Subject: Electric actuator to replace our small air cylinders

We sell automation parts from a catalogue to small machine builders and labs. Many have no compressed air, or need stops in mid-stroke. We want an electric rod-type linear actuator for pushing, clamping and positioning, and expect to sell 1,500 a year.

The stroke is 200 mm. It must push 220 N at 20 mm/s and reach 300 mm/s lightly loaded. Level, it moves up to 33 kg on the machine's own guide, and may run into either end at full speed. This version is for level use only, but size the drive for 10 kg upright, because a version with a brake will follow. It must survive a stall, and a hand's 100 N on the rod, the cover or the cable connector at rest. It should return to a position within 0.05 mm.

At home it may be 550 mm long, 60 mm wide and 65 mm high, and weigh 3 kg. The rod's axis lies 22.5 mm above the mounting surface. Users bolt it down with M3 screws in two rows 25 mm apart, anywhere along its body, or by four M4 holes on a 38 mm square in its front face. The rod ends in a male M10 x 1.25 thread, as on our cylinders. Some users will add magnetic cylinder switches.

Our existing controller runs on 24 V DC and allows 48 W. It drives a two-phase stepper at up to 2 A a phase, reads an incremental encoder with three channels, and recognises each actuator by a small 5 V memory. Its cable ends in a 14-way M16 plug.

It works indoors in dust, to IP40, and must take fresh grease without leaving the machine. Making one should cost no more than 180 euros without the controller, tooling included over three years. Processes and suppliers are up to you.

## Design

**What the push and the speed ask**

The rod must give 220 N. I allow 40 N for drag in wiper, guides and keys, so the drive needs 260 N. The upright case is milder: 10 kg at 3 m/s² asks 128 N, or 168 N with drag. Level, 33 kg at the same rate asks 99 N plus friction.

The hand is the worst side load. At full stroke the tip stands 260.5 mm ahead of the front face, and 100 N there bends everything behind it. In use, side loads belong on the machine's guide.

**Motor behind the rod, not beside it**

A motor beside the body would shorten the unit, but a 42 mm motor next to a 45 mm body makes 87 mm, and the limits are 60 and 65 mm. So motor, screw and rod share one axis, 22.5 mm above the floor.

The body's length follows from the pieces in it: 22 mm to the back of the rod guide, 3.5 mm of damper, 2 mm of overrun, 200 mm of stroke, a 46 mm piston, 2 mm and 3.5 mm again, and 21 mm of bearing spigot. That is 300 mm.

**A ball screw with 6 mm lead**

At 90% efficiency, 260 N on a 6 mm lead needs 260 x 0.006 / (2π x 0.9) = 0.28 N m. A 42 mm stepper, 47 mm long, holds 0.45 N m and should give about 0.36 N m at the 200 rpm of the pushing speed. No reducer is needed. A 12 mm lead would ask 0.55 N m, more than the motor holds. A 3 mm lead would need 6,000 rpm for 300 mm/s, against 3,000 rpm here.

A plain sliding screw is cheaper. With this lead and a friction of 0.15 it is about 62% efficient, so 0.36 N m gives 234 N, or 194 N after drag. That misses the target. At this lead either screw runs back without power, which level use permits.

The cost aim settles on a rolled 8 mm screw of grade C10, not a ground one. Its lead error repeats, so it hardly affects the return to a taught position.

At stall the motor gives 0.45 x 2π x 0.9 / 0.006 = 424 N. With the rod out, 211 mm of screw is in compression. On its 6.6 mm root it buckles at π² x 206,000 x 93 / 211² = 4,250 N, ten times the load. A fluted acetal wheel on the free tip runs inside the rod and limits the tip's swing to 0.3 mm a side.

**Thrust stays out of the motor**

Two angular contact bearings, 6 x 17 x 6, sit in the spigot of the rear block. A threaded retainer clamps the outer rings against a shoulder; spacer and locknut clamp the inner rings against the screw's collar. A jaw coupling, 25 x 30, passes torque only. The push reaches the body through the block's four corner screws, about 106 N each at stall.

**One bore that guides everything**

The body is a 6063-T6 extrusion, 45 mm square, with two T-slots a side for M3 square nuts. A tube between two heads would need added rails for them. The section is about 1,140 mm², so 300 mm weighs 0.92 kg. In steel it would weigh 2.7 kg and bring the whole to about 4 kg, over the limit. Extruding the slots also saves milling eight of them.

A broach finishes the bore to 28 H8 together with two keyways. Rod cartridge, piston and rear block all centre in that bore.

**Rod and piston against the hand**

The rod is stainless tube, 19.97 mm outside and 13 mm inside, so that the screw fits in it. It slides in a PTFE-lined bush in the cartridge. The piston runs on two split acetal rings. At full stroke the rear ring lies 53 mm behind the middle of the bush and the tip 276.5 mm ahead of it, so the ring carries 100 x 276.5 / 53 = 520 N. On 27.85 x 5.4 mm that is 3.5 MPa. The rod's weakest section, the relief at its piston thread, sees 21.6 N m and 77 MPa.

Two acetal keys stop rotation. One alone takes the stall torque at about 1.2 MPa. Their play lets the rod twist about 0.6° each way. Four flats behind the rod's stud take a spanner, so that tightening a nut doesn't load the keys.

A split magnet ring on the piston serves the switches.

**Running into the end**

At 300 mm/s, 33 kg carries 1.5 J; rotor and motor push raise that to an estimated 2.8 J. A TPU ring at each end stands 3.5 mm proud of a metal stub. At an estimated 650 N/mm it gives way by 2.9 mm and passes on 1.9 kN. At the front this load goes through the cartridge into its snap ring, and shears the aluminium ahead of the groove at 13 MPa. By then the TPU fills its space in the bore, so the real force will be higher: the ring's section must be reworked to leave it room, and the force then tested. The same rear ring serves for homing, which saves a switch.

**Motor end, cables and dust**

A milled 6061-T6 plate carries the motor and both covers. It slides onto a boss on the rear block, where two cone-point screws draw it home and a dowel fixes its angle.

Below is a tray of 1 mm aluminium sheet, cut and bent without tooling. Above is a moulded PC-ABS cover; its shape, with a raised roof over the motor's leads, would take several pieces in sheet. Behind the encoder stands a board for the memory and a line driver, two chips that aren't in the model yet. The connector's 14 pins take four phase ends, 5 V, ground, three encoder pairs and two memory lines. No wire moves with the rod.

Silicone closes the tray's bend reliefs. The rod's air leaves along a keyway through a sintered breather, not through the bearings.

**How the rest is made**

- Cartridge, piston and rear block are turned from 6061-T6, then milled or drilled where needed, since their fits must be concentric.
- Rod, rod end, retainer, spacer and locknut are turned steel; the rod is then ground.
- Wear rings, keys, tip wheel and dampers are moulded, with gates off the running faces; all but the wear rings have draft.
- Screw, bearings, motor with encoder, coupling, bush, wiper, connector and fasteners are bought.

**Assembly and grease**

Bearings, screw, piston and rod are built onto the rear block and slide into the body from behind, where a funnel leads in the rings and keys. The cartridge follows over the rod from the front, with its snap ring. Then come motor unit, tray with board, and cover. A hole in the rear block lets a key reach the front clamp screw of the coupling.

With the rod out, grease reaches the screw under a small plate on top. At home, a second port meets a passage through the piston into the ball nut.

**Check against the brief**

- Stroke: met, 200 mm, with 2 mm of overrun at each end.
- Push: met by calculation; 0.36 N m gives 339 N, or 299 N after drag, against 220 N.
- Speed: 300 mm/s is 3,000 rpm; to be tested, and for light loads only.
- 33 kg level: force met at low speed, where 99 N of 299 N leaves 200 N for the guide's friction; full speed is to be tested, and hitting the ends once the TPU rings are reworked.
- 10 kg upright: drive sized for it (168 N of 260 N), but not allowed without a brake.
- Stall: the screw is safe from buckling; the static ratings of bearings and ball nut are to be confirmed with the suppliers, and the motor's heat under its cover measured.
- Hand: met on rod (77 MPa, 304 yields at about 205) and guides (3.5 MPa, acetal yields at about 60); cover and connector to be tested.
- Return within 0.05 mm: estimated at 0.02 mm from one side, to be tested. From both sides the ball nut's play comes on top, and a limit for it must go into the order.
- Size: met, 486 x 51.4 x 57.2 mm over connector and screw heads, of 550 x 60 x 65 mm.
- Mass: met by estimate, 2.3 kg of 3 kg.
- Axis height (22.5 mm), M3 rows (25 mm apart), front holes (M4 on 38 mm) and rod thread (M10 x 1.25): met.
- Switches: about 3.7 mT estimated in the slots, to be tested with the users' types.
- Controller: stepper (2 A a phase), encoder (three channels) and connector (M16, 14 ways) match; the memory's type is to be chosen. The draw within 48 W is to be tested; a peak of 3 A would be 72 W, so the current must be capped or the buyer asked to allow such peaks.
- IP40: to be tested. The cover's seam is 0.83 mm at its widest, and the tolerance of the motor's length can open it. Another 0.17 mm reaches the 1 mm limit, so that tolerance must be tightened or the seam lapped.
- Greasing in place: met while the top is in reach.
- Cost: not costed; quotes, with tooling spread over 4,500 pieces, must be summed against 180 euros. Extrusion, rolled screw, bent tray and homing without a switch serve it.

design.py (build123d, millimetres) builds the pieces and their assembly, and ends with product, the parts list, where each made piece names the folder of its shop programs. Its other words: bodies: what moves as one, the first standing still; joins: how the copies of a body hold; joints: a tree, each at 0 in the pose drawn; flexible: thin and springy; stops: copies that meet at the end of a range; couples: gears, screws, belts and cables; cables: drawn only; order: each copy with the way it comes from, and how far; show: about six seconds of the product at work; stands: false if it is held, hung or bolted down; mounted: what a wall, door or bench holds; in_place: wound, tied or threaded where it sits; carries: the load of its use; yearly: how many are made in a year; spec: the ratings, loads, sizes and flows of such a product; drives: what moves each axis; tools: tool points with their payload; unit: two parts of one bought reducer or screw. Part 1 of 2:

FILE: design.py
"""Electric rod actuator, size 45, 200 mm stroke, 6 mm lead, motor in line.

y runs along the body from its front face toward the motor, and the rod goes out toward -y.
Every piece on the centreline is built about its own y axis.
"""
from math import atan2, copysign, cos, degrees, radians, sin, sqrt, tan

from build123d import *


# ---------------------------------------------------------------- axis
STROKE = 200
OVERRUN = 2  # to the dampers, at each end
LEAD = 6
FIT = 0.04  # play of a spigot, off the shaft
LOOSE = 0.3  # room round folded and moulded covers, a side
LEAD_IN = 0.5
EDGE = 0.3
DRAFT = 1
LEAN = tan(radians(DRAFT))
PITCH = {2.5: 0.45, 3: 0.5, 4: 0.7, 5: 0.8}
CLEARANCE = {2.5: 2.7, 3: 3.4, 4: 4.5}
FINE = 1  # pitch of the large threads
RELIEF_W = 2
RELIEF_IN, RELIEF_OUT = 0.4, 1.4  # on diameter: over an inside thread, under an outside thread
SINK_D = 6  # counterbore of an M3 cap screw
HEX_FACE, HEX_CHAMFER = 0.95, 30  # a nut's face as a share of its flats, and the cone behind it

# ---------------------------------------------------------------- body
WIDTH, CORNER_R, BODY_L = 45, 3, 300
HALF = WIDTH / 2
SLOT_PITCH, SLOT_MOUTH, SLOT_LIP, SLOT_W, SLOT_H = 25, 3.3, 1.5, 5.8, 3.5  # for DIN 562 M3 square nuts
CHANNEL_W, CHANNEL_FLOOR_W, CHANNEL_R = 14, 11.5, 22
DIE_R = 0.4
BORE_D = 28  # broached H8 with its keyways; cartridge, piston and rear block all centre in it
KEYWAY_W, KEYWAY_TO = 6.2, 15.6
FUNNEL_D, FUNNEL_L = 32, 3  # lead-in for rings and keys at the rear
SEAT_D, SEAT_CHAMFER = 32, 0.7
DISH_D, DISH_H = 38.5, 0.7
RING_GROOVE_D, RING_GROOVE_W = 33.7, 1.3  # DIN 472 groove for a 32 bore
HOLE_SQUARE, HOLE_M, HOLE_DEPTH, HOLE_DRILLED, HOLE_SINK_D = 38, 4, 10, 12.5, 4.6
RECESS_Y, RECESS_L, RECESS_W, RECESS_R, RECESS_Z = 238.5, 21, 10, 2.5, 20
ACCESS_SCREW_Y = 242.5
GREASE_Y, GREASE_D = 234.5, 5
PORT_Y, PORT_D, PORT_Z, PORT_M = 263.5, 9, 19.5, 4
PORT_SCREW_L = 5  # plug and access screw are alike, so that either stays clear of the piston in either hole
BREATHER_Y, BREATHER_M, BREATHER_L, BREATHER_HEAD, BREATHER_BORE = 290, 5, 3.5, (8, 2.4), 3  # on the far side
ACCESS_Y, ACCESS_L, ACCESS_W, ACCESS_R, ACCESS_T = 239, 18, 9.4, 2, 0.8
SQUARE_NUT_W, SQUARE_NUT_H, SQUARE_NUT_YS = 5.5, 1.8, (40, 260)

# ---------------------------------------------------------------- rod guide
CARTRIDGE_Y, CARTRIDGE_MOUTH = 3.5, 21.4
CARTRIDGE_FLANGE_D, CARTRIDGE_FLANGE_L, CARTRIDGE_BORE = 31.7, 7, 20.6
CARTRIDGE_D = BORE_D - FIT - 0.03  # the bush swells it by 0.03
SNAP_T, SNAP_BORE, SNAP_GAP, SNAP_TURN = 1.2, 28.6, 40, 10
WIPER_AT, WIPER_D, WIPER_GROOVE_L, WIPER_THROAT = 1.2, 26, 4, 22.5  # ISO 6195-C groove for a 20 rod
WIPER_L, WIPER_LIP_L, WIPER_GRIP = 3.7, 1.5, 0.6  # the grip is on diameter, a tenth of the section
# ISO 3547 wrapped bush in an H7 seat, drawn free: pressed in, its bore closes to between 20 and 20.03
BUSH_BORE, BUSH_D, BUSH_L, BUSH_PRESS, BUSH_AT = 20, 23, 12, 0.05, 6.5
CARTRIDGE_L = BUSH_AT + BUSH_L
FRONT_SEAT_L = CARTRIDGE_Y + CARTRIDGE_FLANGE_L

# ---------------------------------------------------------------- dampers, all of it
# Each snaps over a stub, on the piston and on the rear block. At 650 N/mm it takes 4 J before the stub lands;
# 33 kg at 300 mm/s, with the rotor and the drive's push, bring 2.8 J.
DAMPER_D, DAMPER_L, DAMPER_LIP_D, DAMPER_LIP_L, DAMPER_PLAY = 26.5, 7, 20.4, 2, 0.2  # the lip is 3% under its groove
STUB_D, STUB_ROOT, STUB_L = 22.4, 21, 3.5
DAMPER_PROUD = DAMPER_L - STUB_L

# ---------------------------------------------------------------- piston, all of it
PISTON_Y = CARTRIDGE_Y + CARTRIDGE_L + DAMPER_PROUD + STROKE + OVERRUN
PISTON_D, PISTON_L = 27.4, 46
GROOVE_PLAY = 0.2
MAGNET_D, MAGNET_BORE, MAGNET_L, MAGNET_AT, MAGNET_GAP = 27.2, 24, 4, 5, 0.5
# With the rod right out, the rear ring lies 53 behind the middle of the bush: a hand's 100 N on the tip loads it with 3.5 MPa.
WEAR_D, WEAR_WALL, WEAR_L, WEAR_GAP, WEAR_ATS = BORE_D - 0.15, 1.5, 6, 2, (10.2, 38.3)
WEAR_BORE = WEAR_D - 2 * WEAR_WALL
# Each key bears on 1.5 x 17.5 of its keyway: 0.7 MPa if one takes the rated torque alone, 26 MPa on both under 20 N m at the rod.
KEY_W, KEY_L, KEY_H, KEY_WALL, KEY_FLOOR, KEY_POINT, KEY_EDGE = 6, 21.5, 4.6, 1.8, 10.8, 2, 0.2
KEY_FOOT_L, KEY_FOOT_H = 28, 1.2
KEY_AT = (sum(WEAR_ATS) + WEAR_L + GROOVE_PLAY) / 2
KEY_PLAY, KEY_END_PLAY = 0.1, 0.4  # the pocket's length leaves room for the gate mark
NUT_D, NUT_L, NOSE_M, NOSE_L, NUT_PLAY, NUT_SUNK = 18, 22, 15, 8, FIT, 1
NUT_AT = PISTON_L - NUT_SUNK - NUT_L
NUT_PIN_D, NUT_PIN_CIRCLE = 2, 13
NUT_LOCK_AT, NUT_LOCK_M, NUT_LOCK_L = 28, 3, 4
GALLERY_D, GALLERY_W, PASSAGE_D, FEED_ROOT = 19.5, 3, 2, 26
PASSAGE_AT = PORT_Y - PISTON_Y

# ---------------------------------------------------------------- rod
ROD_OUT = 29
ROD_D = BUSH_BORE - 0.03  # f7
ROD_BORE, ROD_M, ROD_THREAD_L = 13, 18, 12
ROD_SHOULDER = ROD_OUT + PISTON_Y
ROD_L = ROD_SHOULDER + ROD_THREAD_L
PILOT_D, PILOT_L, END_M, END_L = 15.2, 7, 15, 24
PILOT_END = PILOT_L - 0.5  # the rod end's pilot stops short of the rod's thread
END_LOCK_M, END_LOCK_L, END_LOCK_AT, END_LOCK_TURN = 2.5, 3, 3, -8
END_GROOVE_D, END_GROOVE_W = END_M - RELIEF_OUT, 3  # takes the set screw wherever the thread stops
COLLAR_D, COLLAR_L, NECK_D, NECK_L = 19.5, 1.5, 17, 9.5
FLATS_AF, FLATS_L, FLATS_TURN = 14, 7, -41
STUD_M, STUD_PITCH, STUD_L, STUD_RELIEF_D, STUD_CHAMFER = 10, 1.25, 22, 8.2, 1  # M10 x 1.25 cylinder rod thread
ROD_NUT_AF, ROD_NUT_H, ROD_NUT_TURN = 17, 6, 4
TIP_Y = -(ROD_OUT + NECK_L + STUD_L)

# ---------------------------------------------------------------- rear block
BLOCK_L = 16
CORNER_RELIEF_AT, CORNER_RELIEF_R, SPRING_WASHER_T = 6.5, 4, 1.2
KEYHOLE_D, CLAMP_OFFSET, CLAMP_Y = 4, 9.5, 309
KEYHOLE_TAPPED, KEYHOLE_PLUG_L, KEYHOLE_PLUG_SUNK = 8, 5, 1
SUNK_SQUARE, SUNK_M, SUNK_DEPTH = 37, 3, 4
REAR_STOP_Y = PISTON_Y + PISTON_L + OVERRUN
SPIGOT_L = BODY_L - REAR_STOP_Y - DAMPER_PROUD
RETAINER_M, RETAINER_L, RETAINER_BORE = 20, 5, 14
SPANNER_W, SPANNER_DEPTH = 3, 1.5
RETAINER_LOCK_M, RETAINER_LOCK_L = 3, 3
BEARING_BORE, BEARING_D, BEARING_W, INNER_RING_D, OUTER_RING_BORE = 6, 17, 6, 9.6, 13.4  # 706
BEARING_PROUD, SHOULDER_L = 1, 2.5
BEARING_Y = BODY_L - SPIGOT_L + SHOULDER_L
RETAINER_Y = BEARING_Y + 2 * BEARING_W
RETAINER_LOCK_Y = RETAINER_Y + RETAINER_L / 2
CHAMBER_D, CHAMBER_AT = 27, 3
BOSS_D, BOSS_L = 34, 10
# Each dimple lies ahead of its set screw, whose cone bears on the rear flank and draws the motor plate against the block
DIMPLE_D, DIMPLE_AHEAD, DIMPLE_PILOT_D = 4, 0.3, 1.5
DOWEL_D, DOWEL_L, DOWEL_SUNK, DOWEL_X, DOWEL_Z = 3, 8, 4.5, -19.5, 6
DOWEL_PRESS, DOWEL_PLAY, DOWEL_ROOM = 0.02, 0.1, 1
FRONT_CORNERS = [(sx * HOLE_SQUARE / 2, sz * HOLE_SQUARE / 2) for sx, sz in ((1, 1), (-1, 1), (-1, -1), (1, -1))]
RELIEF_CORNERS = [(s * HOLE_SQUARE / 2, s * HOLE_SQUARE / 2) for s in (1, -1)]
SUNK_CORNERS = [(s * SUNK_SQUARE / 2, -s * SUNK_SQUARE / 2) for s in (1, -1)]

SCREW_D, BALL_D, TRACK_DEPTH = 8, 1.6, 0.7
SCREW_FRONT_Y, SCREW_COLLAR_D, SCREW_COLLAR_L = 35, 9.5, 2.5
TIP_D, TIP_L, CLIP_D, CLIP_OUTSIDE, CLIP_T = 5, 8.5, 4, 9, 0.7
SUPPORT_D, SUPPORT_L, SUPPORT_PLAY, SUPPORT_FLUTE_D = ROD_BORE - 0.4, 5, 0.2, 4
SPACER_L, SPACER_PLAY, LOCKNUT_AF, LOCKNUT_L, LOCKNUT_PITCH, JOURNAL_L = 5.5, 0.1, 12, 5, 0.75, 23
DRIVE_END_D, DRIVE_END_L = 4.5, 7.5
COUPLING_D, COUPLING_L, HUB_L, JAW_L, JAW_BORE, SPIDER_ARM_W = 25, 30, 10, 9, 12, 4
CLAMP_AT, CLAMP_M, CLAMP_SEAT, SLIT_W = 4, 2.5, 2.5, 0.8
COUPLING_Y = CLAMP_Y - CLAMP_AT
REAR_CLAMP_Y = COUPLING_Y + COUPLING_L - CLAMP_AT

# ---------------------------------------------------------------- motor plate and motor
PLATE_Y = BODY_L + BLOCK_L
PLATE_T, PLATE_TOP, PLATE_BOTTOM, PLATE_CHAMFER = 10.5, 24.5, -22.3, 0.8
PLATE_SLOPE = degrees(atan2(PLATE_TOP - HALF, PLATE_T))
LOCK_AT, LOCK_M, SPOT_D, SPOT_Z = 6, 4, 6, 22.8
LOCK_L, LOCK_TIP_D = 6, 0.4  # ISO 4027
PLATE_L, PLATE_BOSS_CHAMFER, PLATE_BOSS_LEAD_IN, MOTOR_SINK = 22, 1, 0.8, 6
LOCK_WAYS = [(0, 0, 1), (-1, 0, 0)]  # above and on the far side, both in reach when it is bolted down
MOTOR_Y = PLATE_Y + PLATE_L
MOTOR_W, MOTOR_L, MOTOR_CAP_L, MOTOR_CAP_CHAMFER, MOTOR_STACK_CHAMFER = 42, 47, 9, 4, 6
MOTOR_SQUARE, MOTOR_M, MOTOR_PILOT_D, MOTOR_PILOT_L = 31, 3, 22, 2  # NEMA 17 face
MOTOR_TAPPED, SHAFT_D, SHAFT_L, ROTOR_D = 7, 5, 20, 26
OUTLET_AT, OUTLET_W, OUTLET_L, OUTLET_H = 42, 8, 5, 2.5
ENCODER_D, ENCODER_L, ENCODER_WALL, ENCODER_OUTLET_X, ENCODER_OUTLET_Z = 30, 9, 1.2, -6.5, 16.5
ENCODER_Y = MOTOR_Y + MOTOR_L
MOTOR_HOLES = [(sx * MOTOR_SQUARE / 2, sz * MOTOR_SQUARE / 2) for sz in (1, -1) for sx in (1, -1)]

STANDOFF_AF, STANDOFF_STUD, STANDOFF_TAPPED, FRONT_STANDOFF_L = 5.5, 6, 8, 16
REAR_STANDOFF_D, REAR_STANDOFF_SHANK, REAR_STANDOFF_BORE, REAR_STANDOFF_L = 6.4, 5.4, 3.6, 12  # the length includes the base's rear wall
BOARD_Y = ENCODER_Y + FRONT_STANDOFF_L
BOARD_W, BOARD_TOP, BOARD_T, BOARD_R, BOARD_HOLE = 39, 22, 1.6, 2, 3.2
PLUG_OUT, PLUG_GRIP, SOCKET_WALL = 2.5, 0.04, 0.7
# Side-entry sockets: the middle of the mouth on the board, the way it faces, the housing, and the pins behind the mouth
SOCKETS = {
    "motor": dict(at=(-5.7, BOARD_TOP), turn=180, w=12.4, l=11.5, h=6.1, ways=4, pitch=2.5, rows=(7.6,), drill=0.95),
    "encoder": dict(at=(6.5, BOARD_TOP - 0.75), turn=180, w=9.5, l=4.1, h=4.3, ways=5, pitch=1.25, rows=(), drill=0),
}

# ---------------------------------------------------------------- covers
SEAM = 0.5  # with the slots at the side screws, it takes up the tolerance of the motor's length
SEAM_DRAFT = 0.6  # of the cover's front edge, so that the seam stays under 1 mm for IP40
BASE_Y = PLATE_Y + PLATE_T + SEAM
BASE_T, BASE_BEND_R = 1, 1
BASE_L = BOARD_Y + BOARD_T + REAR_STANDOFF_L - BASE_Y
BASE_SIDE_TOP, BASE_WALL_TOP, BASE_GAP, BASE_RELIEF, PANEL_PLAY, SEALANT_LAP = 2, 20, 0.2, 0.5, 0.4, 1.5
COVER_WALL, COVER_RIM, COVER_FLAT, COVER_CROWN, COVER_R = 1.8, -7, 25.7, 34.7, 1.5
COVER_HALF = HALF + LOOSE + (BASE_SIDE_TOP - COVER_RIM) * LEAN + COVER_WALL
COVER_L = BASE_L + (BASE_WALL_TOP - COVER_RIM) * LEAN + COVER_WALL  # the rear wall is the cover's seat on the base
PLATE_BOSS_W, PLATE_BOSS_BOTTOM, PLATE_BOSS_TOP = WIDTH - 2 * (BASE_T + LOOSE), PLATE_BOTTOM + BASE_T + LOOSE, COVER_FLAT - COVER_WALL - LOOSE
RAMP_FROM, RAMP_ANGLE, COVER_EDGE_R = 24, 45, 0.8
COVER_SCREW_Y, COVER_SCREW_Z, COVER_M = 331, -2.5, 3
SIDE_SLOT_L = CLEARANCE[COVER_M] + 2 * SEAM
PAD_L = 6  # of the lands on boss and cover that the side screws clamp, where the open ends of base and cover can spring
SLIM_HEAD = {3: (7, 1), 4: (8, 1.3)}
BASE_REAR_Y = BASE_Y + BASE_L
# M16 connector for the relay cable, 14 ways, held in a hole with a flat. Its body stands clear of the board,
# and its pins are soldered once its nut is tight and the board lies on the standoffs
INLET_M, INLET_PITCH, INLET_THREAD_L, INLET_FLAT = 18, 0.75, 4.5, 8.3
INLET_FLANGE_D, INLET_FLANGE_L, INLET_D, INLET_OUT, INLET_SHELL = 20, 2.5, 16, 11, 1.25
INLET_NUT_AF, INLET_NUT_H, INLET_CLEAR, NOTCH_W = 20, 3, 0.5, 24
INLET_PIN_D, INLET_DRILL, INLET_RINGS = 0.8, 1, ((4.3, 10, 54), (1.6, 4, 45))  # radius, count and first angle of each ring of pins
INLET_PINS = [(r * cos(radians(first + 360 * k / n)), r * sin(radians(first + 360 * k / n))) for r, n, first in INLET_RINGS for k in range(n)]

BASED = (Align.CENTER, Align.CENTER, Align.MIN)
HUNG = (Align.CENTER, Align.CENTER, Align.MAX)
REARWARD, FORWARD, UP, DOWN = (0, 1, 0), (0, -1, 0), (0, 0, 1), (0, 0, -1)
RIGHT, LEFT = (1, 0, 0), (-1, 0, 0)


# ================================================================ features
def across(y):
    """The plane across the centreline at y: x to the right, z up, its normal forward."""
    return Plane.XZ.offset(-y)


def shaft(d, y0, y1, x=0, z=0, mode=Mode.ADD):
    with Locations(across(y1) * Pos(x, z)):
        Cylinder(d / 2, y1 - y0, align=BASED, mode=mode)


def bore(d, y0, y1, x=0, z=0):
    shaft(d, y0, y1, x, z, Mode.SUBTRACT)


def drilled(at, along, d, depth, point=False):
    with Locations(Plane(at, z_dir=along)):
        Cylinder(d / 2, depth, align=BASED, mode=Mode.SUBTRACT)
        if point:
            with Locations((0, 0, depth)):
                Cone(d / 2, 0, d / 2 / tan(radians(70)), align=BASED, mode=Mode.SUBTRACT)


def tapped(at, along, m, depth=HOLE_DEPTH, drill_depth=HOLE_DRILLED):
    drilled(at, along, m, depth)
    drilled(at, along, m - PITCH[m], drill_depth, point=True)


def side_slots():
    """The slots of the two side screws, through base or cover."""
    with BuildPart(mode=Mode.PRIVATE) as slots:
        with BuildSketch(Plane.YZ):
            with Locations((COVER_SCREW_Y - BASE_Y, COVER_SCREW_Z)):
                SlotOverall(SIDE_SLOT_L, CLEARANCE[COVER_M])
        extrude(amount=WIDTH, both=True)
    return slots.part


def inlet_section(play=0):
    """The connector's thread, with the flat above that keeps it from turning."""
    with BuildSketch(mode=Mode.PRIVATE) as section:
        Circle((INLET_M + play) / 2)
        with Locations((0, INLET_FLAT + play / 2)):
            Rectangle(INLET_M, INLET_M, align=(Align.CENTER, Align.MIN), mode=Mode.SUBTRACT)
    return section.sketch


def rims(builder, *places):
    """The round edges about the centreline at these (diameter, y)."""
    circles = builder.edges().filter_by(GeomType.CIRCLE)
    return [e for d, y in places for e in circles if abs(e.radius - d / 2) < 1e-4 and (e.arc_center - Vector(0, y, 0)).length < 1e-4]


def half_section(*points):
    """A section to revolve about y, through these (diameter, y)."""
    with BuildSketch(mode=Mode.PRIVATE) as section:
        Polygon(*[(d / 2, y) for d, y in points], align=None)
    return section.sketch


def stubbed(d, y0, y1):
    """The section of a round from y0 to y1 that begins with the stub for a damper: a collar, and a groove for the lip."""
    groove, shoulder = y0 + STUB_L - DAMPER_LIP_L, y0 + STUB_L
    return half_section((0, y0), (STUB_D - 2 * LEAD_IN, y0), (STUB_D, y0 + LEAD_IN), (STUB_D, groove), (STUB_ROOT, groove), (STUB_ROOT, shoulder),
                        (d - 2 * LEAD_IN, shoulder), (d, shoulder + LEAD_IN), (d, y1), (0, y1))


def front_seat():
    """(diameter, y) from the body's front face to its bore: a shallow dish, the seat of the cartridge's flange, and a lead-in."""
    return [(DISH_D, 0), (SEAT_D + 2 * SEAT_CHAMFER, DISH_H), (SEAT_D, DISH_H + SEAT_CHAMFER), (SEAT_D, FRONT_SEAT_L), (BORE_D + 2 * LEAD_IN, FRONT_SEAT_L),
            (BORE_D - 2 * EDGE, FRONT_SEAT_L + LEAD_IN + EDGE)]


def funnel():
    """(diameter, y) from the body's rear face to its bore."""
    return [(FUNNEL_D, BODY_L), (BORE_D - 2 * EDGE, BODY_L - FUNNEL_L)]


def hexagon(af, y0, y1, turn=0):
    """A hexagon along y with its corners turned off at both ends."""
    face, past = HEX_FACE * af, 1.2 * af
    drop = (past - face) / 2 * tan(radians(HEX_CHAMFER))
    with BuildPart(mode=Mode.PRIVATE) as bar:
        with BuildSketch(across(y1)):
            RegularPolygon(af / 2, 6, major_radius=False, rotation=turn)
        extrude(amount=y1 - y0)
        revolve(half_section((0, y0), (face, y0), (past, y0 + drop), (past, y1 - drop), (face, y1), (0, y1)), Axis.Y, mode=Mode.INTERSECT)
    return bar.part


# ================================================================ housing
def bore_section(stock=0):
    """The bore with its two keyways; the extrusion leaves stock in it for the broach."""
    with BuildSketch(mode=Mode.PRIVATE) as section:
        Circle(BORE_D / 2 - stock)
        RectangleRounded(2 * (KEYWAY_TO - stock), KEYWAY_W - 2 * stock, DIE_R)
    return section.sketch


def body_section(stock=0):
    """The extruded section: two T-slots and a channel in each face, and the bore."""
    floor = sqrt(CHANNEL_R**2 - (CHANNEL_FLOOR_W / 2) ** 2)
    with BuildSketch(mode=Mode.PRIVATE) as cuts:
        with BuildLine():
            Polyline((-CHANNEL_FLOOR_W / 2, floor), (-CHANNEL_W / 2, HALF), (CHANNEL_W / 2, HALF), (CHANNEL_FLOOR_W / 2, floor))
            ThreePointArc((CHANNEL_FLOOR_W / 2, floor), (0, CHANNEL_R), (-CHANNEL_FLOOR_W / 2, floor))
        make_face()
        with Locations((-SLOT_PITCH / 2, HALF), (SLOT_PITCH / 2, HALF)):
            Rectangle(SLOT_MOUTH, SLOT_LIP, align=(Align.CENTER, Align.MAX))
            with Locations((0, -SLOT_LIP)):
                RectangleRounded(SLOT_W, SLOT_H, DIE_R, align=(Align.CENTER, Align.MAX))
    with BuildSketch(mode=Mode.PRIVATE) as section:
        RectangleRounded(WIDTH, WIDTH, CORNER_R)
        with PolarLocations(0, 4):
            add(cuts.sketch, mode=Mode.SUBTRACT)
        add(bore_section(stock), mode=Mode.SUBTRACT)
    return section.sketch


def make_body():
    with BuildPart() as body:
        extrude(across(BODY_L) * body_section(), BODY_L, dir=FORWARD)
        for line in (front_seat(), funnel()):
            revolve(half_section((0, line[0][1]), *line, (0, line[-1][1])), Axis.Y, mode=Mode.SUBTRACT)
        # front: snap ring groove, four mounting holes
        bore(RING_GROOVE_D, CARTRIDGE_Y - RING_GROOVE_W, CARTRIDGE_Y)
        for x, z in FRONT_CORNERS:
            tapped((x, 0, z), REARWARD, HOLE_M)
        with Locations(*[across(0) * Pos(x, z) for x, z in FRONT_CORNERS]):
            Cone(0, HOLE_SINK_D / 2, HOLE_SINK_D / 2, align=HUNG, mode=Mode.SUBTRACT)
        # rear: screw holes for the block
        for x, z in RELIEF_CORNERS:
            tapped((x, BODY_L, z), FORWARD, HOLE_M)
        for x, z in SUNK_CORNERS:
            tapped((x, BODY_L, z), FORWARD, SUNK_M)
        # far side: the air that the rod displaces runs along the keyway, past the block's spigot, to the breather
        drilled((-PORT_Z, BREATHER_Y, 0), LEFT, PORT_D, HALF)
        drilled((0, BREATHER_Y, 0), LEFT, BREATHER_M, HALF)
        # top: recess for the access plate, and the two grease ports
        with BuildSketch(Plane.XY.offset(RECESS_Z)):
            with Locations((0, RECESS_Y)):
                RectangleRounded(RECESS_W, RECESS_L, RECESS_R)
        extrude(amount=HALF, mode=Mode.SUBTRACT)
        drilled((0, PORT_Y, PORT_Z), UP, PORT_D, HALF)
        for y, d in ((GREASE_Y, GREASE_D), (ACCESS_SCREW_Y, PORT_M), (PORT_Y, PORT_M)):
            drilled((0, y, 0), UP, d, HALF)
    return body.part


def make_access_plate():
    with BuildPart() as plate:
        with BuildSketch():
            RectangleRounded(ACCESS_W, ACCESS_L, ACCESS_R)
            with Locations((0, ACCESS_SCREW_Y - ACCESS_Y)):
                Circle(CLEARANCE[PORT_M] / 2, mode=Mode.SUBTRACT)
        extrude(amount=ACCESS_T)
    return plate.part


def make_cartridge():
    """Centres in the body's bore; its flange lies between the shoulder and the snap ring, and closes the keyways."""
    with BuildPart() as cartridge:
        shaft(CARTRIDGE_FLANGE_D, 0, CARTRIDGE_FLANGE_L)
        shaft(CARTRIDGE_D, 0, CARTRIDGE_L)
        bore(CARTRIDGE_BORE, 0, CARTRIDGE_L)
        bore(WIPER_D, WIPER_AT, WIPER_AT + WIPER_GROOVE_L)
        # the groove's throat narrows along the wiper's lip, which stands out of the face
        revolve(half_section((0, 0), (CARTRIDGE_MOUTH, 0), (WIPER_THROAT, WIPER_AT), (0, WIPER_AT)), Axis.Y, mode=Mode.SUBTRACT)
        bore(BUSH_D, BUSH_AT, CARTRIDGE_L)
        chamfer(rims(cartridge, (CARTRIDGE_FLANGE_D, 0), (CARTRIDGE_D, CARTRIDGE_L), (BUSH_D, CARTRIDGE_L)), EDGE)
    return cartridge.part


def make_damper():
    """Lip at y = 0, striking face toward +y"""
    inside = STUB_D + DAMPER_PLAY
    with BuildPart() as damper:
        revolve(half_section((DAMPER_LIP_D, 0), (DAMPER_D - 2 * DAMPER_L * LEAN, 0), (DAMPER_D, DAMPER_L), (inside + 2 * (DAMPER_L - DAMPER_LIP_L) * LEAN, DAMPER_L),
                             (inside, DAMPER_LIP_L), (DAMPER_LIP_D, DAMPER_LIP_L)), Axis.Y)
    return damper.part


def make_rear_block():
    """y = 0 is the face against the body. The spigot centres in the body's bore and holds the bearings; the coupling lies in the chamber behind them."""
    shoulder, seat, rear = BEARING_Y - BODY_L, RETAINER_Y - BEARING_PROUD - BODY_L, BLOCK_L + BOSS_L
    with BuildPart() as block:
        with BuildSketch(across(BLOCK_L)):
            RectangleRounded(WIDTH, WIDTH, CORNER_R)
        extrude(amount=BLOCK_L)
        revolve(stubbed(BORE_D - FIT, -SPIGOT_L, 0), Axis.Y)
        shaft(BOSS_D - FIT, BLOCK_L, rear)
        bore(RETAINER_BORE, -SPIGOT_L, rear)
        bore(BEARING_D, shoulder, rear)
        bore(RETAINER_M, seat, rear)
        bore(RETAINER_M + RELIEF_IN, seat, seat + RELIEF_W)
        bore(CHAMBER_D, CHAMBER_AT, rear)
        chamfer(rims(block, (BOSS_D - FIT, rear), (CHAMBER_D, rear)), LEAD_IN)
        chamfer(rims(block, (BEARING_D, seat)), EDGE)
        for way in map(Vector, LOCK_WAYS):
            mouth = way * BOSS_D / 2 + Vector(0, BLOCK_L + LOCK_AT - DIMPLE_AHEAD, 0)
            drilled(mouth, -way, DIMPLE_PILOT_D, DIMPLE_D / 2, point=True)
            with Locations(Plane(mouth, z_dir=-way)):
                Cone(DIMPLE_D / 2, 0, DIMPLE_D / 2, align=BASED, mode=Mode.SUBTRACT)
        # two corner screws lie in reliefs, two are sunk
        with BuildSketch(across(BLOCK_L)):
            with Locations(*[(x + copysign(CORNER_RELIEF_R, x), z + copysign(CORNER_RELIEF_R, z)) for x, z in RELIEF_CORNERS]):
                RectangleRounded(4 * CORNER_RELIEF_R, 4 * CORNER_RELIEF_R, CORNER_RELIEF_R)
        extrude(amount=BLOCK_L - CORNER_RELIEF_AT, mode=Mode.SUBTRACT)
        for x, z in RELIEF_CORNERS:
            bore(CLEARANCE[HOLE_M], 0, BLOCK_L, x, z)
        for x, z in SUNK_CORNERS:
            bore(CLEARANCE[SUNK_M], 0, BLOCK_L, x, z)
            bore(SINK_D, BLOCK_L - SUNK_DEPTH, BLOCK_L, x, z)
        drilled((DOWEL_X, BLOCK_L, DOWEL_Z), FORWARD, DOWEL_D - DOWEL_PRESS, DOWEL_SUNK + DOWEL_ROOM, point=True)
        # a set screw in the spigot locks the retainer
        drilled((0, RETAINER_LOCK_Y - BODY_L, 0), DOWN, RETAINER_LOCK_M, HALF)
        # the key reaches the coupling's clamp screw through this hole, which a set screw then plugs
        tapped((CLAMP_OFFSET, CLAMP_Y - BODY_L, HALF), DOWN, KEYHOLE_D, KEYHOLE_TAPPED, HALF)
    return block.part


def make_retainer():
    """Clamps the outer rings, and is turned by its slot"""
    with BuildPart() as retainer:
        shaft(RETAINER_M, 0, RETAINER_L)
        bore(RETAINER_BORE, 0, RETAINER_L)
        chamfer(rims(retainer, (RETAINER_M, 0), (RETAINER_M, RETAINER_L)), LEAD_IN)
        Box(2 * RETAINER_M, 2 * SPANNER_DEPTH, SPANNER_W, mode=Mode.SUBTRACT)
    return retainer.part


def plate_outline(width, top, bottom, corner):
    with BuildSketch(mode=Mode.PRIVATE) as outline:
        with Locations((0, bottom)):
            Rectangle(width, top - bottom, align=(Align.CENTER, Align.MIN))
        chamfer(outline.vertices(), corner)
    return outline.sketch


def boss_corners():
    """(x, z) round the motor plate's boss. Its sides are crowned, and meet the base only at the side screws"""
    x, land, c = PLATE_BOSS_W / 2, HALF - BASE_T, PLATE_BOSS_CHAMFER
    right = [(x - c, PLATE_BOSS_BOTTOM), (x, PLATE_BOSS_BOTTOM + c), (land, COVER_SCREW_Z - PAD_L / 2), (land, COVER_SCREW_Z + PAD_L / 2),
             (x, PLATE_BOSS_TOP - c), (x - c, PLATE_BOSS_TOP)]
    return right + [(-x, z) for x, z in reversed(right)]


def make_motor_plate():
    """y = 0 is the face against the block. Behind the flange, a boss carries the motor and both covers."""
    with BuildPart() as plate:
        extrude(across(PLATE_T) * plate_outline(WIDTH, PLATE_TOP, PLATE_BOTTOM, PLATE_CHAMFER), PLATE_T, dir=FORWARD)
        split(bisect_by=Plane((0, 0, HALF), z_dir=(0, -sin(radians(PLATE_SLOPE)), cos(radians(PLATE_SLOPE)))), keep=Keep.BOTTOM)
        with BuildSketch(across(PLATE_L)):
            Polygon(*boss_corners(), align=None)
        extrude(amount=PLATE_L - PLATE_T)
        chamfer(plate.edges().group_by(Axis.Y)[-1], PLATE_BOSS_LEAD_IN)
        bore(BOSS_D, 0, PLATE_T)
        bore(CHAMBER_D, 0, PLATE_L - MOTOR_PILOT_L)
        bore(MOTOR_PILOT_D, 0, PLATE_L)
        chamfer(rims(plate, (BOSS_D, 0)), LEAD_IN)
        chamfer(rims(plate, (MOTOR_PILOT_D, PLATE_L)), EDGE)
        for x, z in MOTOR_HOLES:
            bore(CLEARANCE[MOTOR_M], 0, PLATE_L, x, z)
            bore(SINK_D, 0, MOTOR_SINK, x, z)
        drilled((DOWEL_X, 0, DOWEL_Z), REARWARD, DOWEL_D + DOWEL_PLAY, DOWEL_L - DOWEL_SUNK + DOWEL_ROOM, point=True)
        # two set screws, the upper one in a spot face that runs out on the slope
        with BuildSketch(Plane.XY.offset(SPOT_Z)):
            SlotCenterPoint((0, 0), (0, LOCK_AT), SPOT_D)
        extrude(amount=HALF, mode=Mode.SUBTRACT)
        for way in LOCK_WAYS:
            drilled((0, LOCK_AT, 0), way, LOCK_M, WIDTH)
        drilled((-WIDTH, COVER_SCREW_Y - PLATE_Y, COVER_SCREW_Z), RIGHT, COVER_M, 2 * WIDTH)
        # key hole of the rear clamp screw, under the cover
        drilled((-CLAMP_OFFSET, REAR_CLAMP_Y - PLATE_Y, 0), UP, KEYHOLE_D, WIDTH)
    return plate.part


def make_cover_base():
    """A tray of sheet, with y = 0 at its open front. The rear wall carries standoffs, board and connector."""
    bend = BASE_BEND_R + BASE_T
    floor_l, floor_w = BASE_L - bend - BASE_RELIEF, WIDTH - 2 * (bend + BASE_RELIEF)
    above = PLATE_BOTTOM + bend + BASE_RELIEF
    with BuildPart() as base:
        with BuildSketch(across(floor_l)) as channel:
            with Locations((0, PLATE_BOTTOM)):
                RectangleRounded(WIDTH, WIDTH, bend, align=(Align.CENTER, Align.MIN))
            offset(amount=-BASE_T, mode=Mode.SUBTRACT)
            split(bisect_by=Plane.XZ.offset(-BASE_SIDE_TOP), keep=Keep.TOP)
        extrude(amount=floor_l)
        with BuildSketch(Plane.YZ):
            with Locations((BASE_L, PLATE_BOTTOM)):
                RectangleRounded(WIDTH, WIDTH, bend, align=(Align.MAX, Align.MIN))
            offset(amount=-BASE_T, mode=Mode.SUBTRACT)
            with Locations((floor_l, above)):
                Rectangle(WIDTH, WIDTH, align=(Align.MIN, Align.MAX), mode=Mode.INTERSECT)
        extrude(amount=floor_w / 2, both=True)
        # the sides reach back flush with the rear wall
        with Locations(*[(side * (HALF - BASE_T / 2), floor_l, above) for side in (1, -1)]):
            Box(BASE_T, BASE_L - floor_l, BASE_SIDE_TOP - above, align=(Align.CENTER, Align.MIN, Align.MIN))
        with Locations((0, BASE_L, above)):
            Box(WIDTH - 2 * (BASE_T + BASE_GAP), BASE_T, BASE_WALL_TOP - above, align=(Align.CENTER, Align.MAX, Align.MIN))
        fillet(base.edges().filter_by(Axis.Y).group_by(Axis.Z)[-1], bend)
        for x, z in MOTOR_HOLES:
            bore(REAR_STANDOFF_SHANK, floor_l, BASE_L, x, z)
        extrude(across(BASE_L) * inlet_section(PANEL_PLAY), BASE_T, dir=FORWARD, mode=Mode.SUBTRACT)
        add(side_slots(), mode=Mode.SUBTRACT)
    return base.part


def make_corner_seal():
    """A bead that fills a bend relief of the base and laps the sheet inside. The outer corner is its origin, and it lies toward -x, -y and +z"""
    bend, corner = BASE_BEND_R + BASE_T, (Align.MAX, Align.MAX, Align.MIN)
    relief = bend + BASE_RELIEF
    with BuildPart(mode=Mode.PRIVATE) as lap:
        with Locations((-BASE_T, -BASE_T, BASE_T)):
            Box(*[relief + SEALANT_LAP - BASE_T] * 3, align=corner)
        fillet(lap.edges().group_by(Axis.Z)[0].sort_by(Axis((0, 0, 0), (1, 1, 0)))[-2:], BASE_BEND_R)
    with BuildPart() as bead:
        Box(relief, relief, relief, align=corner)
        fillet(bead.edges().group_by(Axis.Z)[0].sort_by(Axis((0, 0, 0), (1, 1, 0)))[-2:], bend)
        add(lap.part)
    return bead.part


def cover_side(z):
    return COVER_HALF - (z - COVER_RIM) * LEAN


def cover_rear(z):
    return COVER_L - (z - COVER_RIM) * LEAN


def cover_form(inset):
    """The cover's outside, or with an inset of one wall the room in it: flat roof, ramp, arched roof."""
    corner = COVER_R if inset == 0 else COVER_R / 2
    flat, crown, low = COVER_FLAT - inset, COVER_CROWN - inset, COVER_RIM - inset
    cz = flat - corner
    cx = cover_side(cz) - inset - corner / cos(radians(DRAFT))
    rise = crown - corner - cz
    arch = (cx**2 + rise**2) / (2 * rise)
    tangent = (cx + corner * cx / arch, cz + corner * (arch - rise) / arch)
    foot = RAMP_FROM + inset * tan(radians(RAMP_ANGLE / 2))
    with BuildPart(mode=Mode.PRIVATE) as form:
        with BuildSketch(across(COVER_L + 1)) as box:
            Polygon(*[(s * (cover_side(z) - inset), z) for s, z in ((-1, low), (1, low), (1, flat), (-1, flat))], align=None)
            fillet(box.vertices().group_by(Axis.Y)[-1], corner)
        extrude(amount=COVER_L + 2 + inset)
        with BuildPart() as roof:
            with BuildSketch(across(COVER_L + 1)):
                with BuildLine():
                    ThreePointArc(tangent, (0, crown), (-tangent[0], tangent[1]))
                    Polyline((-tangent[0], tangent[1]), (-cx, cz), (cx, cz), tangent)
                make_face()
            extrude(amount=COVER_L)
            split(bisect_by=Plane((0, foot, flat), z_dir=(0, -sin(radians(RAMP_ANGLE)), cos(radians(RAMP_ANGLE)))), keep=Keep.BOTTOM)
            if inset:
                fillet(roof.edges().filter_by(GeomType.ELLIPSE), COVER_WALL / 2)
        split(bisect_by=Plane((0, COVER_L - inset, COVER_RIM), z_dir=(0, 1, LEAN)), keep=Keep.BOTTOM)
        fillet(form.faces().sort_by(Axis.Y)[-1].edges().sort_by(Axis.Z)[1:], COVER_EDGE_R if inset == 0 else COVER_WALL / 4)
        if inset == 0:
            split(bisect_by=Plane((0, 0, COVER_RIM), z_dir=(0, -1, tan(radians(SEAM_DRAFT)))), keep=Keep.BOTTOM)
            fillet(form.faces().sort_by(Axis.Y)[0].edges().sort_by(Axis.Z)[1:], COVER_EDGE_R)
    return form.part


def cover_notch():
    r, lean, low = NOTCH_W / 2, radians(3 * DRAFT), COVER_RIM - 1
    x, z = r * cos(lean), r * sin(lean)
    with BuildPart(mode=Mode.PRIVATE) as notch:
        with BuildSketch(across(COVER_L + 1)):
            with BuildLine():
                ThreePointArc((x, z), (0, r), (-x, z))
                Polyline((-x, z), (-x - (z - low) * tan(lean), low), (x + (z - low) * tan(lean), low), (x, z))
            make_face()
        extrude(amount=2 * COVER_WALL + 1)
    return notch.part


def make_motor_cover():
    """Open below and at the front, where y = 0."""
    with BuildPart() as cover:
        add(cover_form(0))
        add(cover_form(COVER_WALL), mode=Mode.SUBTRACT)
        # a shallow pad runs up each side wall, and bears on the base at the screw
        face, y, rise = cover_side(COVER_RIM) - COVER_WALL - LOOSE, COVER_SCREW_Y - BASE_Y, COVER_FLAT - COVER_WALL - COVER_RIM
        for side in (1, -1):
            with BuildSketch(Plane.XY.offset(COVER_RIM)):
                Polygon(*[(side * (face + out), y + end * (PAD_L + out) / 2) for out, end in ((0, -1), (0, 1), (2 * LOOSE, 1), (2 * LOOSE, -1))], align=None)
            extrude(amount=rise / cos(radians(DRAFT)), dir=Vector(-side * LEAN, 0, 1).normalized())
        add(side_slots(), mode=Mode.SUBTRACT)
        # rear wall: two screws, and a notch over the connector
        for x, z in MOTOR_HOLES[:2]:
            bore(CLEARANCE[COVER_M], BASE_L - 1, COVER_L, x, z)
        add(cover_notch(), mode=Mode.SUBTRACT)
    return cover.part


# ================================================================ rod group
def make_rod():
    """y = 0 is the front end."""
    with BuildPart() as rod:
        shaft(ROD_D, 0, ROD_SHOULDER)
        shaft(ROD_M - RELIEF_OUT, ROD_SHOULDER, ROD_L)
        shaft(ROD_M, ROD_SHOULDER + RELIEF_W, ROD_L)
        bore(ROD_BORE, 0, ROD_L)
        bore(PILOT_D, 0, PILOT_L)
        bore(END_M, 0, END_L)
        bore(END_M + RELIEF_IN, END_L, END_L + RELIEF_W)
        chamfer(rims(rod, (ROD_D, 0), (ROD_M, ROD_L)), LEAD_IN)
        chamfer(rims(rod, (PILOT_D, 0), (ROD_BORE, ROD_L)), EDGE)
        drilled((0, END_LOCK_AT, 0), UP, END_LOCK_M, ROD_D)
    return rod.part


def make_rod_end():
    """y = 0 is the face against the rod."""
    tip = -NECK_L - STUD_L
    with BuildPart() as end:
        shaft(COLLAR_D, -COLLAR_L, 0)
        shaft(NECK_D, -NECK_L, 0)
        shaft(STUD_RELIEF_D, tip, 0)
        shaft(STUD_M, tip, -NECK_L - RELIEF_W)
        shaft(PILOT_D - FIT, 0, PILOT_END)
        shaft(END_M - RELIEF_OUT, 0, END_L)
        shaft(END_M, PILOT_END + RELIEF_W, END_L)
        chamfer(rims(end, (STUD_M, tip)), STUD_CHAMFER)
        chamfer(rims(end, (NECK_D, -NECK_L), (END_M, END_L)), LEAD_IN)
        chamfer(rims(end, (COLLAR_D, -COLLAR_L)), EDGE)
        with BuildSketch(across(FLATS_L - NECK_L)):
            Circle(NECK_D)
            Rectangle(FLATS_AF, FLATS_AF, mode=Mode.SUBTRACT)
        extrude(amount=FLATS_L, mode=Mode.SUBTRACT)
        groove = (END_LOCK_AT - END_GROOVE_W / 2, END_LOCK_AT + END_GROOVE_W / 2)
        bore(PILOT_D, *groove)
        shaft(END_GROOVE_D, *groove)
    return end.part


def piston_grooves():
    """(root diameter, from, to) of the grooves for the magnet and the wear rings, and of the one that leads grease from the port to the keys."""
    rings = [(WEAR_BORE, at, at + WEAR_L + GROOVE_PLAY) for at in WEAR_ATS]
    return [(MAGNET_BORE, MAGNET_AT, MAGNET_AT + MAGNET_L + GROOVE_PLAY), *rings, (FEED_ROOT, PASSAGE_AT - PASSAGE_D / 2, PASSAGE_AT + PASSAGE_D / 2)]


def make_piston():
    """Joins the rod, at y = 0, to the ball nut, which lies wholly inside it"""
    nose = NUT_AT - NOSE_L
    with BuildPart() as piston:
        revolve(stubbed(PISTON_D, 0, PISTON_L), Axis.Y)
        for root, y0, y1 in piston_grooves():
            bore(PISTON_D, y0, y1)
            shaft(root, y0, y1)
        bore(NOSE_M, 0, PISTON_L)
        bore(ROD_M, 0, nose)
        bore(ROD_M + RELIEF_IN, nose - RELIEF_W, nose)
        bore(NUT_D + NUT_PLAY, NUT_AT, PISTON_L)
        bore(GALLERY_D, PASSAGE_AT - GALLERY_W / 2, PASSAGE_AT + GALLERY_W / 2)
        chamfer(rims(piston, (PISTON_D, PISTON_L), (NUT_D + NUT_PLAY, PISTON_L)), LEAD_IN)
        with BuildSketch(*[Plane(Vector(way) * KEY_FLOOR, x_dir=REARWARD, z_dir=way) for way in (RIGHT, LEFT)]):
            with Locations((KEY_AT, 0)):
                SlotOverall(KEY_FOOT_L + KEY_END_PLAY, KEY_W + KEY_PLAY)
        extrude(amount=KEY_H, mode=Mode.SUBTRACT)
        drilled((0, PASSAGE_AT, 0), UP, PASSAGE_D, PISTON_D)
        drilled((0, NUT_LOCK_AT, 0), DOWN, NUT_LOCK_M, PISTON_D)
    return piston.part


def make_wear_ring():
    """Split, to spring over the piston"""
    with BuildPart() as ring:
        shaft(WEAR_D, 0, WEAR_L)
        bore(WEAR_BORE, 0, WEAR_L)
        chamfer(rims(ring, (WEAR_D, 0), (WEAR_D, WEAR_L)), EDGE)
        Box(WEAR_GAP, 3 * WEAR_L, WEAR_D, align=HUNG, mode=Mode.SUBTRACT)
    return ring.part


def make_key():
    """Stands on z = 0 and is cored from below. The ends of its foot lie under the wear rings, and its pointed ends find the keyway"""
    with BuildPart() as key:
        with BuildSketch():
            SlotOverall(KEY_FOOT_L, KEY_W)
        extrude(amount=KEY_FOOT_H)
        with BuildSketch(Plane.XY.offset(KEY_FOOT_H)) as plan:
            Rectangle(KEY_L, KEY_W)
            chamfer(plan.vertices(), KEY_POINT)
        extrude(amount=KEY_H - KEY_FOOT_H, taper=DRAFT / 2)
        chamfer(key.edges().group_by(Axis.Z)[-1], KEY_EDGE)
        with BuildSketch():
            SlotOverall(KEY_L - 2 * KEY_WALL, KEY_W - 2 * KEY_WALL)
        extrude(amount=KEY_H - KEY_WALL, taper=2 * DRAFT, mode=Mode.SUBTRACT)
    return key.part


# ================================================================ screw group
def make_tip_support():
    """Steadies the screw's tip in the rod; air passes through its flutes"""
    with BuildPart() as support:
        with BuildSketch(across(0)):
            Circle(SUPPORT_D / 2)
            with PolarLocations(SUPPORT_D / 2, 6):
                Circle(SUPPORT_FLUTE_D / 2, mode=Mode.SUBTRACT)
        extrude(amount=-SUPPORT_L, taper=DRAFT)
        bore(TIP_D + SUPPORT_PLAY, 0, SUPPORT_L)
    return support.part


def make_spacer():
    """Between the inner rings and the locknut"""
    with BuildPart() as spacer:
        shaft(SCREW_COLLAR_D, 0, SPACER_L)
        bore(BEARING_BORE + SPACER_PLAY, 0, SPACER_L)
        chamfer(rims(spacer, (SCREW_COLLAR_D, 0), (SCREW_COLLAR_D, SPACER_L)), EDGE)
    return spacer.part


def make_locknut():
    """M6 x 0.75, set with thread locker"""
    with BuildPart() as nut:
        add(hexagon(LOCKNUT_AF, 0, LOCKNUT_L, 30))
        bore(BEARING_BORE, 0, LOCKNUT_L)
    return nut.part


def socket_pins(socket):
    """Where a socket's pins stand, from the middle of its mouth, which faces -y."""
    return [((k - (socket["ways"] - 1) / 2) * socket["pitch"], row) for k in range(socket["ways"]) for row in socket["rows"]]


def on_board(socket):
    return Location((*socket["at"], BOARD_T), socket["turn"])


def make_board():
    """The bare board for identity memory, encoder line driver, two sockets and the connector, with its holes"""
    with BuildPart() as board:
        with BuildSketch():
            with Locations((0, -BOARD_W / 2)):
                RectangleRounded(BOARD_W, BOARD_W / 2 + BOARD_TOP, BOARD_R, align=(Align.CENTER, Align.MIN))
            with Locations(*MOTOR_HOLES):
                Circle(BOARD_HOLE / 2, mode=Mode.SUBTRACT)
            with Locations(*INLET_PINS):
                Circle(INLET_DRILL / 2, mode=Mode.SUBTRACT)
            for socket in SOCKETS.values():
                for pin in socket_pins(socket):
                    with Locations(Location(socket["at"], socket["turn"]) * Pos(*pin)):
                        Circle(socket["drill"] / 2, mode=Mode.SUBTRACT)
        extrude(amount=BOARD_T)
    return board.part


# ================================================================ bought units
def make_ball_screw():
    """Rolled 8 x 6 shaft with finished ends; y = 0 is the shoulder against the bearings"""
    front = SCREW_FRONT_Y - BEARING_Y
    clip = front - SUPPORT_L - 2 * GROOVE_PLAY
    track_r = SCREW_D / 2 - TRACK_DEPTH + BALL_D / 2
    with BuildPart(mode=Mode.PRIVATE) as track:
        with BuildLine():
            turn = Helix(LEAD, LEAD, track_r, direction=REARWARD)
        with BuildSketch(Plane(turn @ 0, z_dir=turn % 0)):
            Circle(BALL_D / 2)
        sweep(is_frenet=True)
    with BuildPart() as screw:
        shaft(SCREW_D, front, 0)
        with Locations(*[(0, front - LEAD / 2 + k * LEAD, 0) for k in range(int((-front - SCREW_COLLAR_L) / LEAD) + 1)]):
            add(track.part, mode=Mode.SUBTRACT)
        shaft(SCREW_COLLAR_D, -SCREW_COLLAR_L, 0)
        shaft(BEARING_BORE, 0, JOURNAL_L)
        shaft(DRIVE_END_D, JOURNAL_L, JOURNAL_L + DRIVE_END_L)
        shaft(TIP_D, clip, front)
        shaft(CLIP_D, front - TIP_L, clip)
        shaft(TIP_D, front - TIP_L, clip - CLIP_T - 0.05)
        chamfer(rims(screw, (TIP_D, front - TIP_L), (BEARING_BORE, JOURNAL_L), (DRIVE_END_D, JOURNAL_L + DRIVE_END_L)), EDGE)
    return screw.part


def make_ball_nut():
    """y = 0 is the shoulder behind the threaded nose, and the rear face takes a pin spanner"""
    with BuildPart() as nut:
        shaft(NOSE_M, -NOSE_L, 0)
        shaft(NUT_D, 0, NUT_L)
        bore(SCREW_D + 0.1, -NOSE_L, NUT_L)
        chamfer(rims(nut, (NOSE_M, -NOSE_L), (NUT_D, NUT_L)), LEAD_IN)
        drilled((0, PASSAGE_AT - NUT_AT, 0), UP, PASSAGE_D, NUT_D)
        for side in (1, -1):
            drilled((side * NUT_PIN_CIRCLE / 2, NUT_L, 0), FORWARD, NUT_PIN_D, NUT_PIN_D)
    return nut.part


def make_ring(inside, outside, length, edge=0, gap=0):
    """Bearing rings, bush, split magnet, and spring washers as they lie when tight"""
    with BuildPart() as ring:
        shaft(outside, 0, length)
        bore(inside, 0, length)
        if edge:
            chamfer(rims(ring, (outside, 0), (outside, length)), edge)
        if gap:
            Box(gap, 3 * length, outside, align=HUNG, mode=Mode.SUBTRACT)
    return ring.part

def make_bearing_ring(outer):
    """One ring of a 706 bearing; the balls are drawn with the inner one, the seals with the outer"""
    pitch, ball, seal = (INNER_RING_D + OUTER_RING_BORE) / 4, 2.8, 0.5
    with BuildPart() as ring:
        add(make_ring(OUTER_RING_BORE, BEARING_D, BEARING_W, EDGE) if outer else make_ring(BEARING_BORE, INNER_RING_D, BEARING_W))
        with Locations(across(BEARING_W / 2)):
            if outer:
                Torus(pitch, ball / 2 + 0.03, mode=Mode.SUBTRACT)
            else:
                with PolarLocations(pitch, 8):
                    Sphere(ball / 2)
        if outer:
            with Locations((0, EDGE, 0), (0, BEARING_W - EDGE - seal, 0)):
                add(make_ring(INNER_RING_D + 0.1, OUTER_RING_BORE, seal))
    return ring.part


def make_wiper():
    """y = 0 is the front wall of its groove. Its lip reaches through the throat, and is drawn a little into the rod"""
    lip = ROD_D - WIPER_GRIP
    with BuildPart() as wiper:
        revolve(half_section((WIPER_D, 0), (WIPER_D, WIPER_L), (CARTRIDGE_BORE, WIPER_L), (CARTRIDGE_BORE, 0), (lip, EDGE - WIPER_LIP_L), (lip, -WIPER_LIP_L),
                             (lip + 0.8, -WIPER_LIP_L), (WIPER_THROAT - EDGE, 0)), Axis.Y)
    return wiper.part


def make_snap_ring():
    with BuildPart() as ring:
        with BuildSketch(across(SNAP_T)):
            Circle(RING_GROOVE_D / 2)
            Circle(SNAP_BORE / 2, mode=Mode.SUBTRACT)
            gap = SEAT_D * tan(radians(SNAP_GAP / 2))
            Polygon((0, 0), (gap, SEAT_D), (-gap, SEAT_D), align=None, mode=Mode.SUBTRACT)
        extrude(amount=SNAP_T)
    return ring.part


def make_e_clip():
    """DIN 6799 4, open toward +x"""
    with BuildPart() as clip:
        Cylinder(CLIP_OUTSIDE / 2, CLIP_T, align=BASED)
        Hole(CLIP_D / 2)
        Box(CLIP_OUTSIDE, 0.85 * CLIP_D, CLIP_T, align=(Align.MIN, Align.CENTER, Align.MIN), mode=Mode.SUBTRACT)
    return clip.part


def make_hub(shaft_d):
    """A clamping hub of the jaw coupling, its two jaws toward +y"""
    with BuildPart() as hub:
        shaft(COUPLING_D, 0, HUB_L)
        chamfer(rims(hub, (COUPLING_D, 0)), LEAD_IN)
        with BuildSketch(across(HUB_L + JAW_L)):
            with PolarLocations(0, 2):
                with Locations((SPIDER_ARM_W / 2, SPIDER_ARM_W / 2)):
                    Rectangle(COUPLING_D, COUPLING_D, align=(Align.MIN, Align.MIN))
            Circle(COUPLING_D / 2, mode=Mode.INTERSECT)
            Circle(JAW_BORE / 2, mode=Mode.SUBTRACT)
        extrude(amount=JAW_L)
        bore(shaft_d, 0, HUB_L)
        Box(COUPLING_D, HUB_L, SLIT_W, align=(Align.MIN, Align.MIN, Align.CENTER), mode=Mode.SUBTRACT)
        drilled((CLAMP_OFFSET, CLAMP_AT, CLAMP_SEAT), UP, 2 * CLAMP_M, COUPLING_D)
        drilled((CLAMP_OFFSET, CLAMP_AT, 0), UP, CLEARANCE[CLAMP_M], COUPLING_D)
        drilled((CLAMP_OFFSET, CLAMP_AT, 0), DOWN, CLAMP_M, COUPLING_D)
    return hub.part


def make_spider():
    """Four urethane arms between the jaws"""
    length = COUPLING_L - 2 * HUB_L
    with BuildPart() as spider:
        with BuildSketch(across(length)):
            Rectangle(COUPLING_D, SPIDER_ARM_W)
            Rectangle(SPIDER_ARM_W, COUPLING_D)
            Circle(JAW_BORE / 2 - 0.2)
            Circle(COUPLING_D / 2 - 0.3, mode=Mode.INTERSECT)
            Circle(SHAFT_D / 2 + 1, mode=Mode.SUBTRACT)
        extrude(amount=length)
    return spider.part


def make_stator():
    """The motor's case, with y = 0 at its mounting face and the leads on top"""
    side = MOTOR_W / 2
    with BuildPart() as case:
        extrude(across(MOTOR_L) * plate_outline(MOTOR_W, side, -side, MOTOR_STACK_CHAMFER), MOTOR_L, dir=FORWARD)
        for y in (MOTOR_CAP_L, MOTOR_L):
            extrude(across(y) * plate_outline(MOTOR_W, side, -side, MOTOR_CAP_CHAMFER), MOTOR_CAP_L, dir=FORWARD)
        shaft(MOTOR_PILOT_D - FIT, -MOTOR_PILOT_L, 0)
        chamfer(rims(case, (MOTOR_PILOT_D - FIT, -MOTOR_PILOT_L)), EDGE)
        bore(SHAFT_D + 0.1, -MOTOR_PILOT_L, MOTOR_L)
        bore(ROTOR_D + 0.4, MOTOR_CAP_L - 0.5, MOTOR_L - MOTOR_CAP_L + 0.5)
        for x, z in MOTOR_HOLES:
            bore(MOTOR_M, 0, MOTOR_TAPPED, x, z)
            bore(MOTOR_M, MOTOR_L - MOTOR_TAPPED, MOTOR_L, x, z)
        with Locations((0, OUTLET_AT, side)):
            Box(OUTLET_W, OUTLET_L, OUTLET_H, align=BASED)
    return case.part


def make_rotor():
    """Shaft, magnet stack and, on the rear stub, the encoder's code disc"""
    disc = MOTOR_L + ENCODER_L / 3
    with BuildPart() as rotor:
        shaft(SHAFT_D, -SHAFT_L, MOTOR_L + ENCODER_L - 2 * ENCODER_WALL)
        shaft(ROTOR_D, MOTOR_CAP_L, MOTOR_L - MOTOR_CAP_L)
        shaft(2 * SHAFT_D, disc, disc + 3)
        shaft(ENCODER_D - 6, disc, disc + 0.6)
        chamfer(rims(rotor, (SHAFT_D, -SHAFT_L)), EDGE)
    return rotor.part


def make_encoder():
    """The encoder's housing, whose reading head straddles the code disc"""
    inside = ENCODER_D - 2 * ENCODER_WALL
    with BuildPart() as encoder:
        shaft(ENCODER_D, 0, ENCODER_L)
        with Locations((ENCODER_OUTLET_X, ENCODER_L / 2, ENCODER_OUTLET_Z)):
            Box(OUTLET_W, OUTLET_L, OUTLET_W, align=HUNG)
        bore(inside, 0, ENCODER_L - ENCODER_WALL)
        with Locations((0, 0, ENCODER_D / 2 - ENCODER_WALL / 2)):
            Box(OUTLET_L, ENCODER_L - ENCODER_WALL, OUTLET_L, align=(Align.CENTER, Align.MIN, Align.MAX))
        bore(ENCODER_D - 5, ENCODER_L / 3 - 0.5, ENCODER_L / 3 + 1.1)
    return encoder.part


def plug_blank(socket, grip=0):
    """The part of a plug that lies in its socket, with its key on top."""
    w, length, h = socket["w"] - 2 * SOCKET_WALL + grip, 0.55 * socket["l"], socket["h"] - 2 * SOCKET_WALL
    with BuildPart(mode=Mode.PRIVATE) as blank:
        with Locations((0, 0, SOCKET_WALL)):
            Box(w, length, h, align=(Align.CENTER, Align.MIN, Align.MIN))
            Box(w / 4, length, h + SOCKET_WALL / 2, align=(Align.CENTER, Align.MIN, Align.MIN))
    return blank.part


def make_socket(socket):
    """Stands on z = 0 with its mouth toward -y"""
    with BuildPart() as housing:
        Box(socket["w"], socket["l"], socket["h"], align=(Align.CENTER, Align.MIN, Align.MIN))
        add(plug_blank(socket), mode=Mode.SUBTRACT)
        for pin in socket_pins(socket):
            with Locations(pin):
                Cylinder(socket["drill"] / 2 - 0.1, 2 * BOARD_T, align=HUNG)
    return housing.part


def make_plug(socket):
    """In the frame of its socket"""
    with BuildPart() as plug:
        add(plug_blank(socket, PLUG_GRIP))
        with Locations((0, 0, SOCKET_WALL / 2)):
            Box(socket["w"] - SOCKET_WALL, PLUG_OUT, socket["h"] - SOCKET_WALL / 2, align=(Align.CENTER, Align.MAX, Align.MIN))
    return plug.part


def make_connector():
    """y = 0 is the wall's outer face: flange, body and solder pins inside, contacts in a keyed shell outside"""
    foot = INLET_CLEAR - REAR_STANDOFF_L
    with BuildPart() as inlet:
        shaft(INLET_D, foot, INLET_OUT)
        shaft(INLET_FLANGE_D, -BASE_T - INLET_FLANGE_L, -BASE_T)
        extrude(across(INLET_THREAD_L) * inlet_section(), INLET_THREAD_L + BASE_T, dir=FORWARD)
        chamfer(rims(inlet, (INLET_D, INLET_OUT)), LEAD_IN)
        bore(INLET_D - 2 * INLET_SHELL, INLET_NUT_H, INLET_OUT)
        shaft(INLET_SHELL, INLET_NUT_H, INLET_OUT - 1, 0, INLET_D / 2 - INLET_SHELL)
        for x, z in INLET_PINS:
            shaft(INLET_PIN_D, -REAR_STANDOFF_L - 2 * BOARD_T, INLET_OUT - 3, x, z)
    return inlet.part


def make_nut(af, height, m):
    with BuildPart() as nut:
        add(hexagon(af, 0, height))
        bore(m, 0, height)
        chamfer(rims(nut, (m, 0), (m, height)), EDGE)
    return nut.part


def make_square_nut():
    """DIN 562 M3"""
    with BuildPart() as nut:
        Box(SQUARE_NUT_W, SQUARE_NUT_W, SQUARE_NUT_H, align=BASED)
        Hole(3 / 2)
    return nut.part
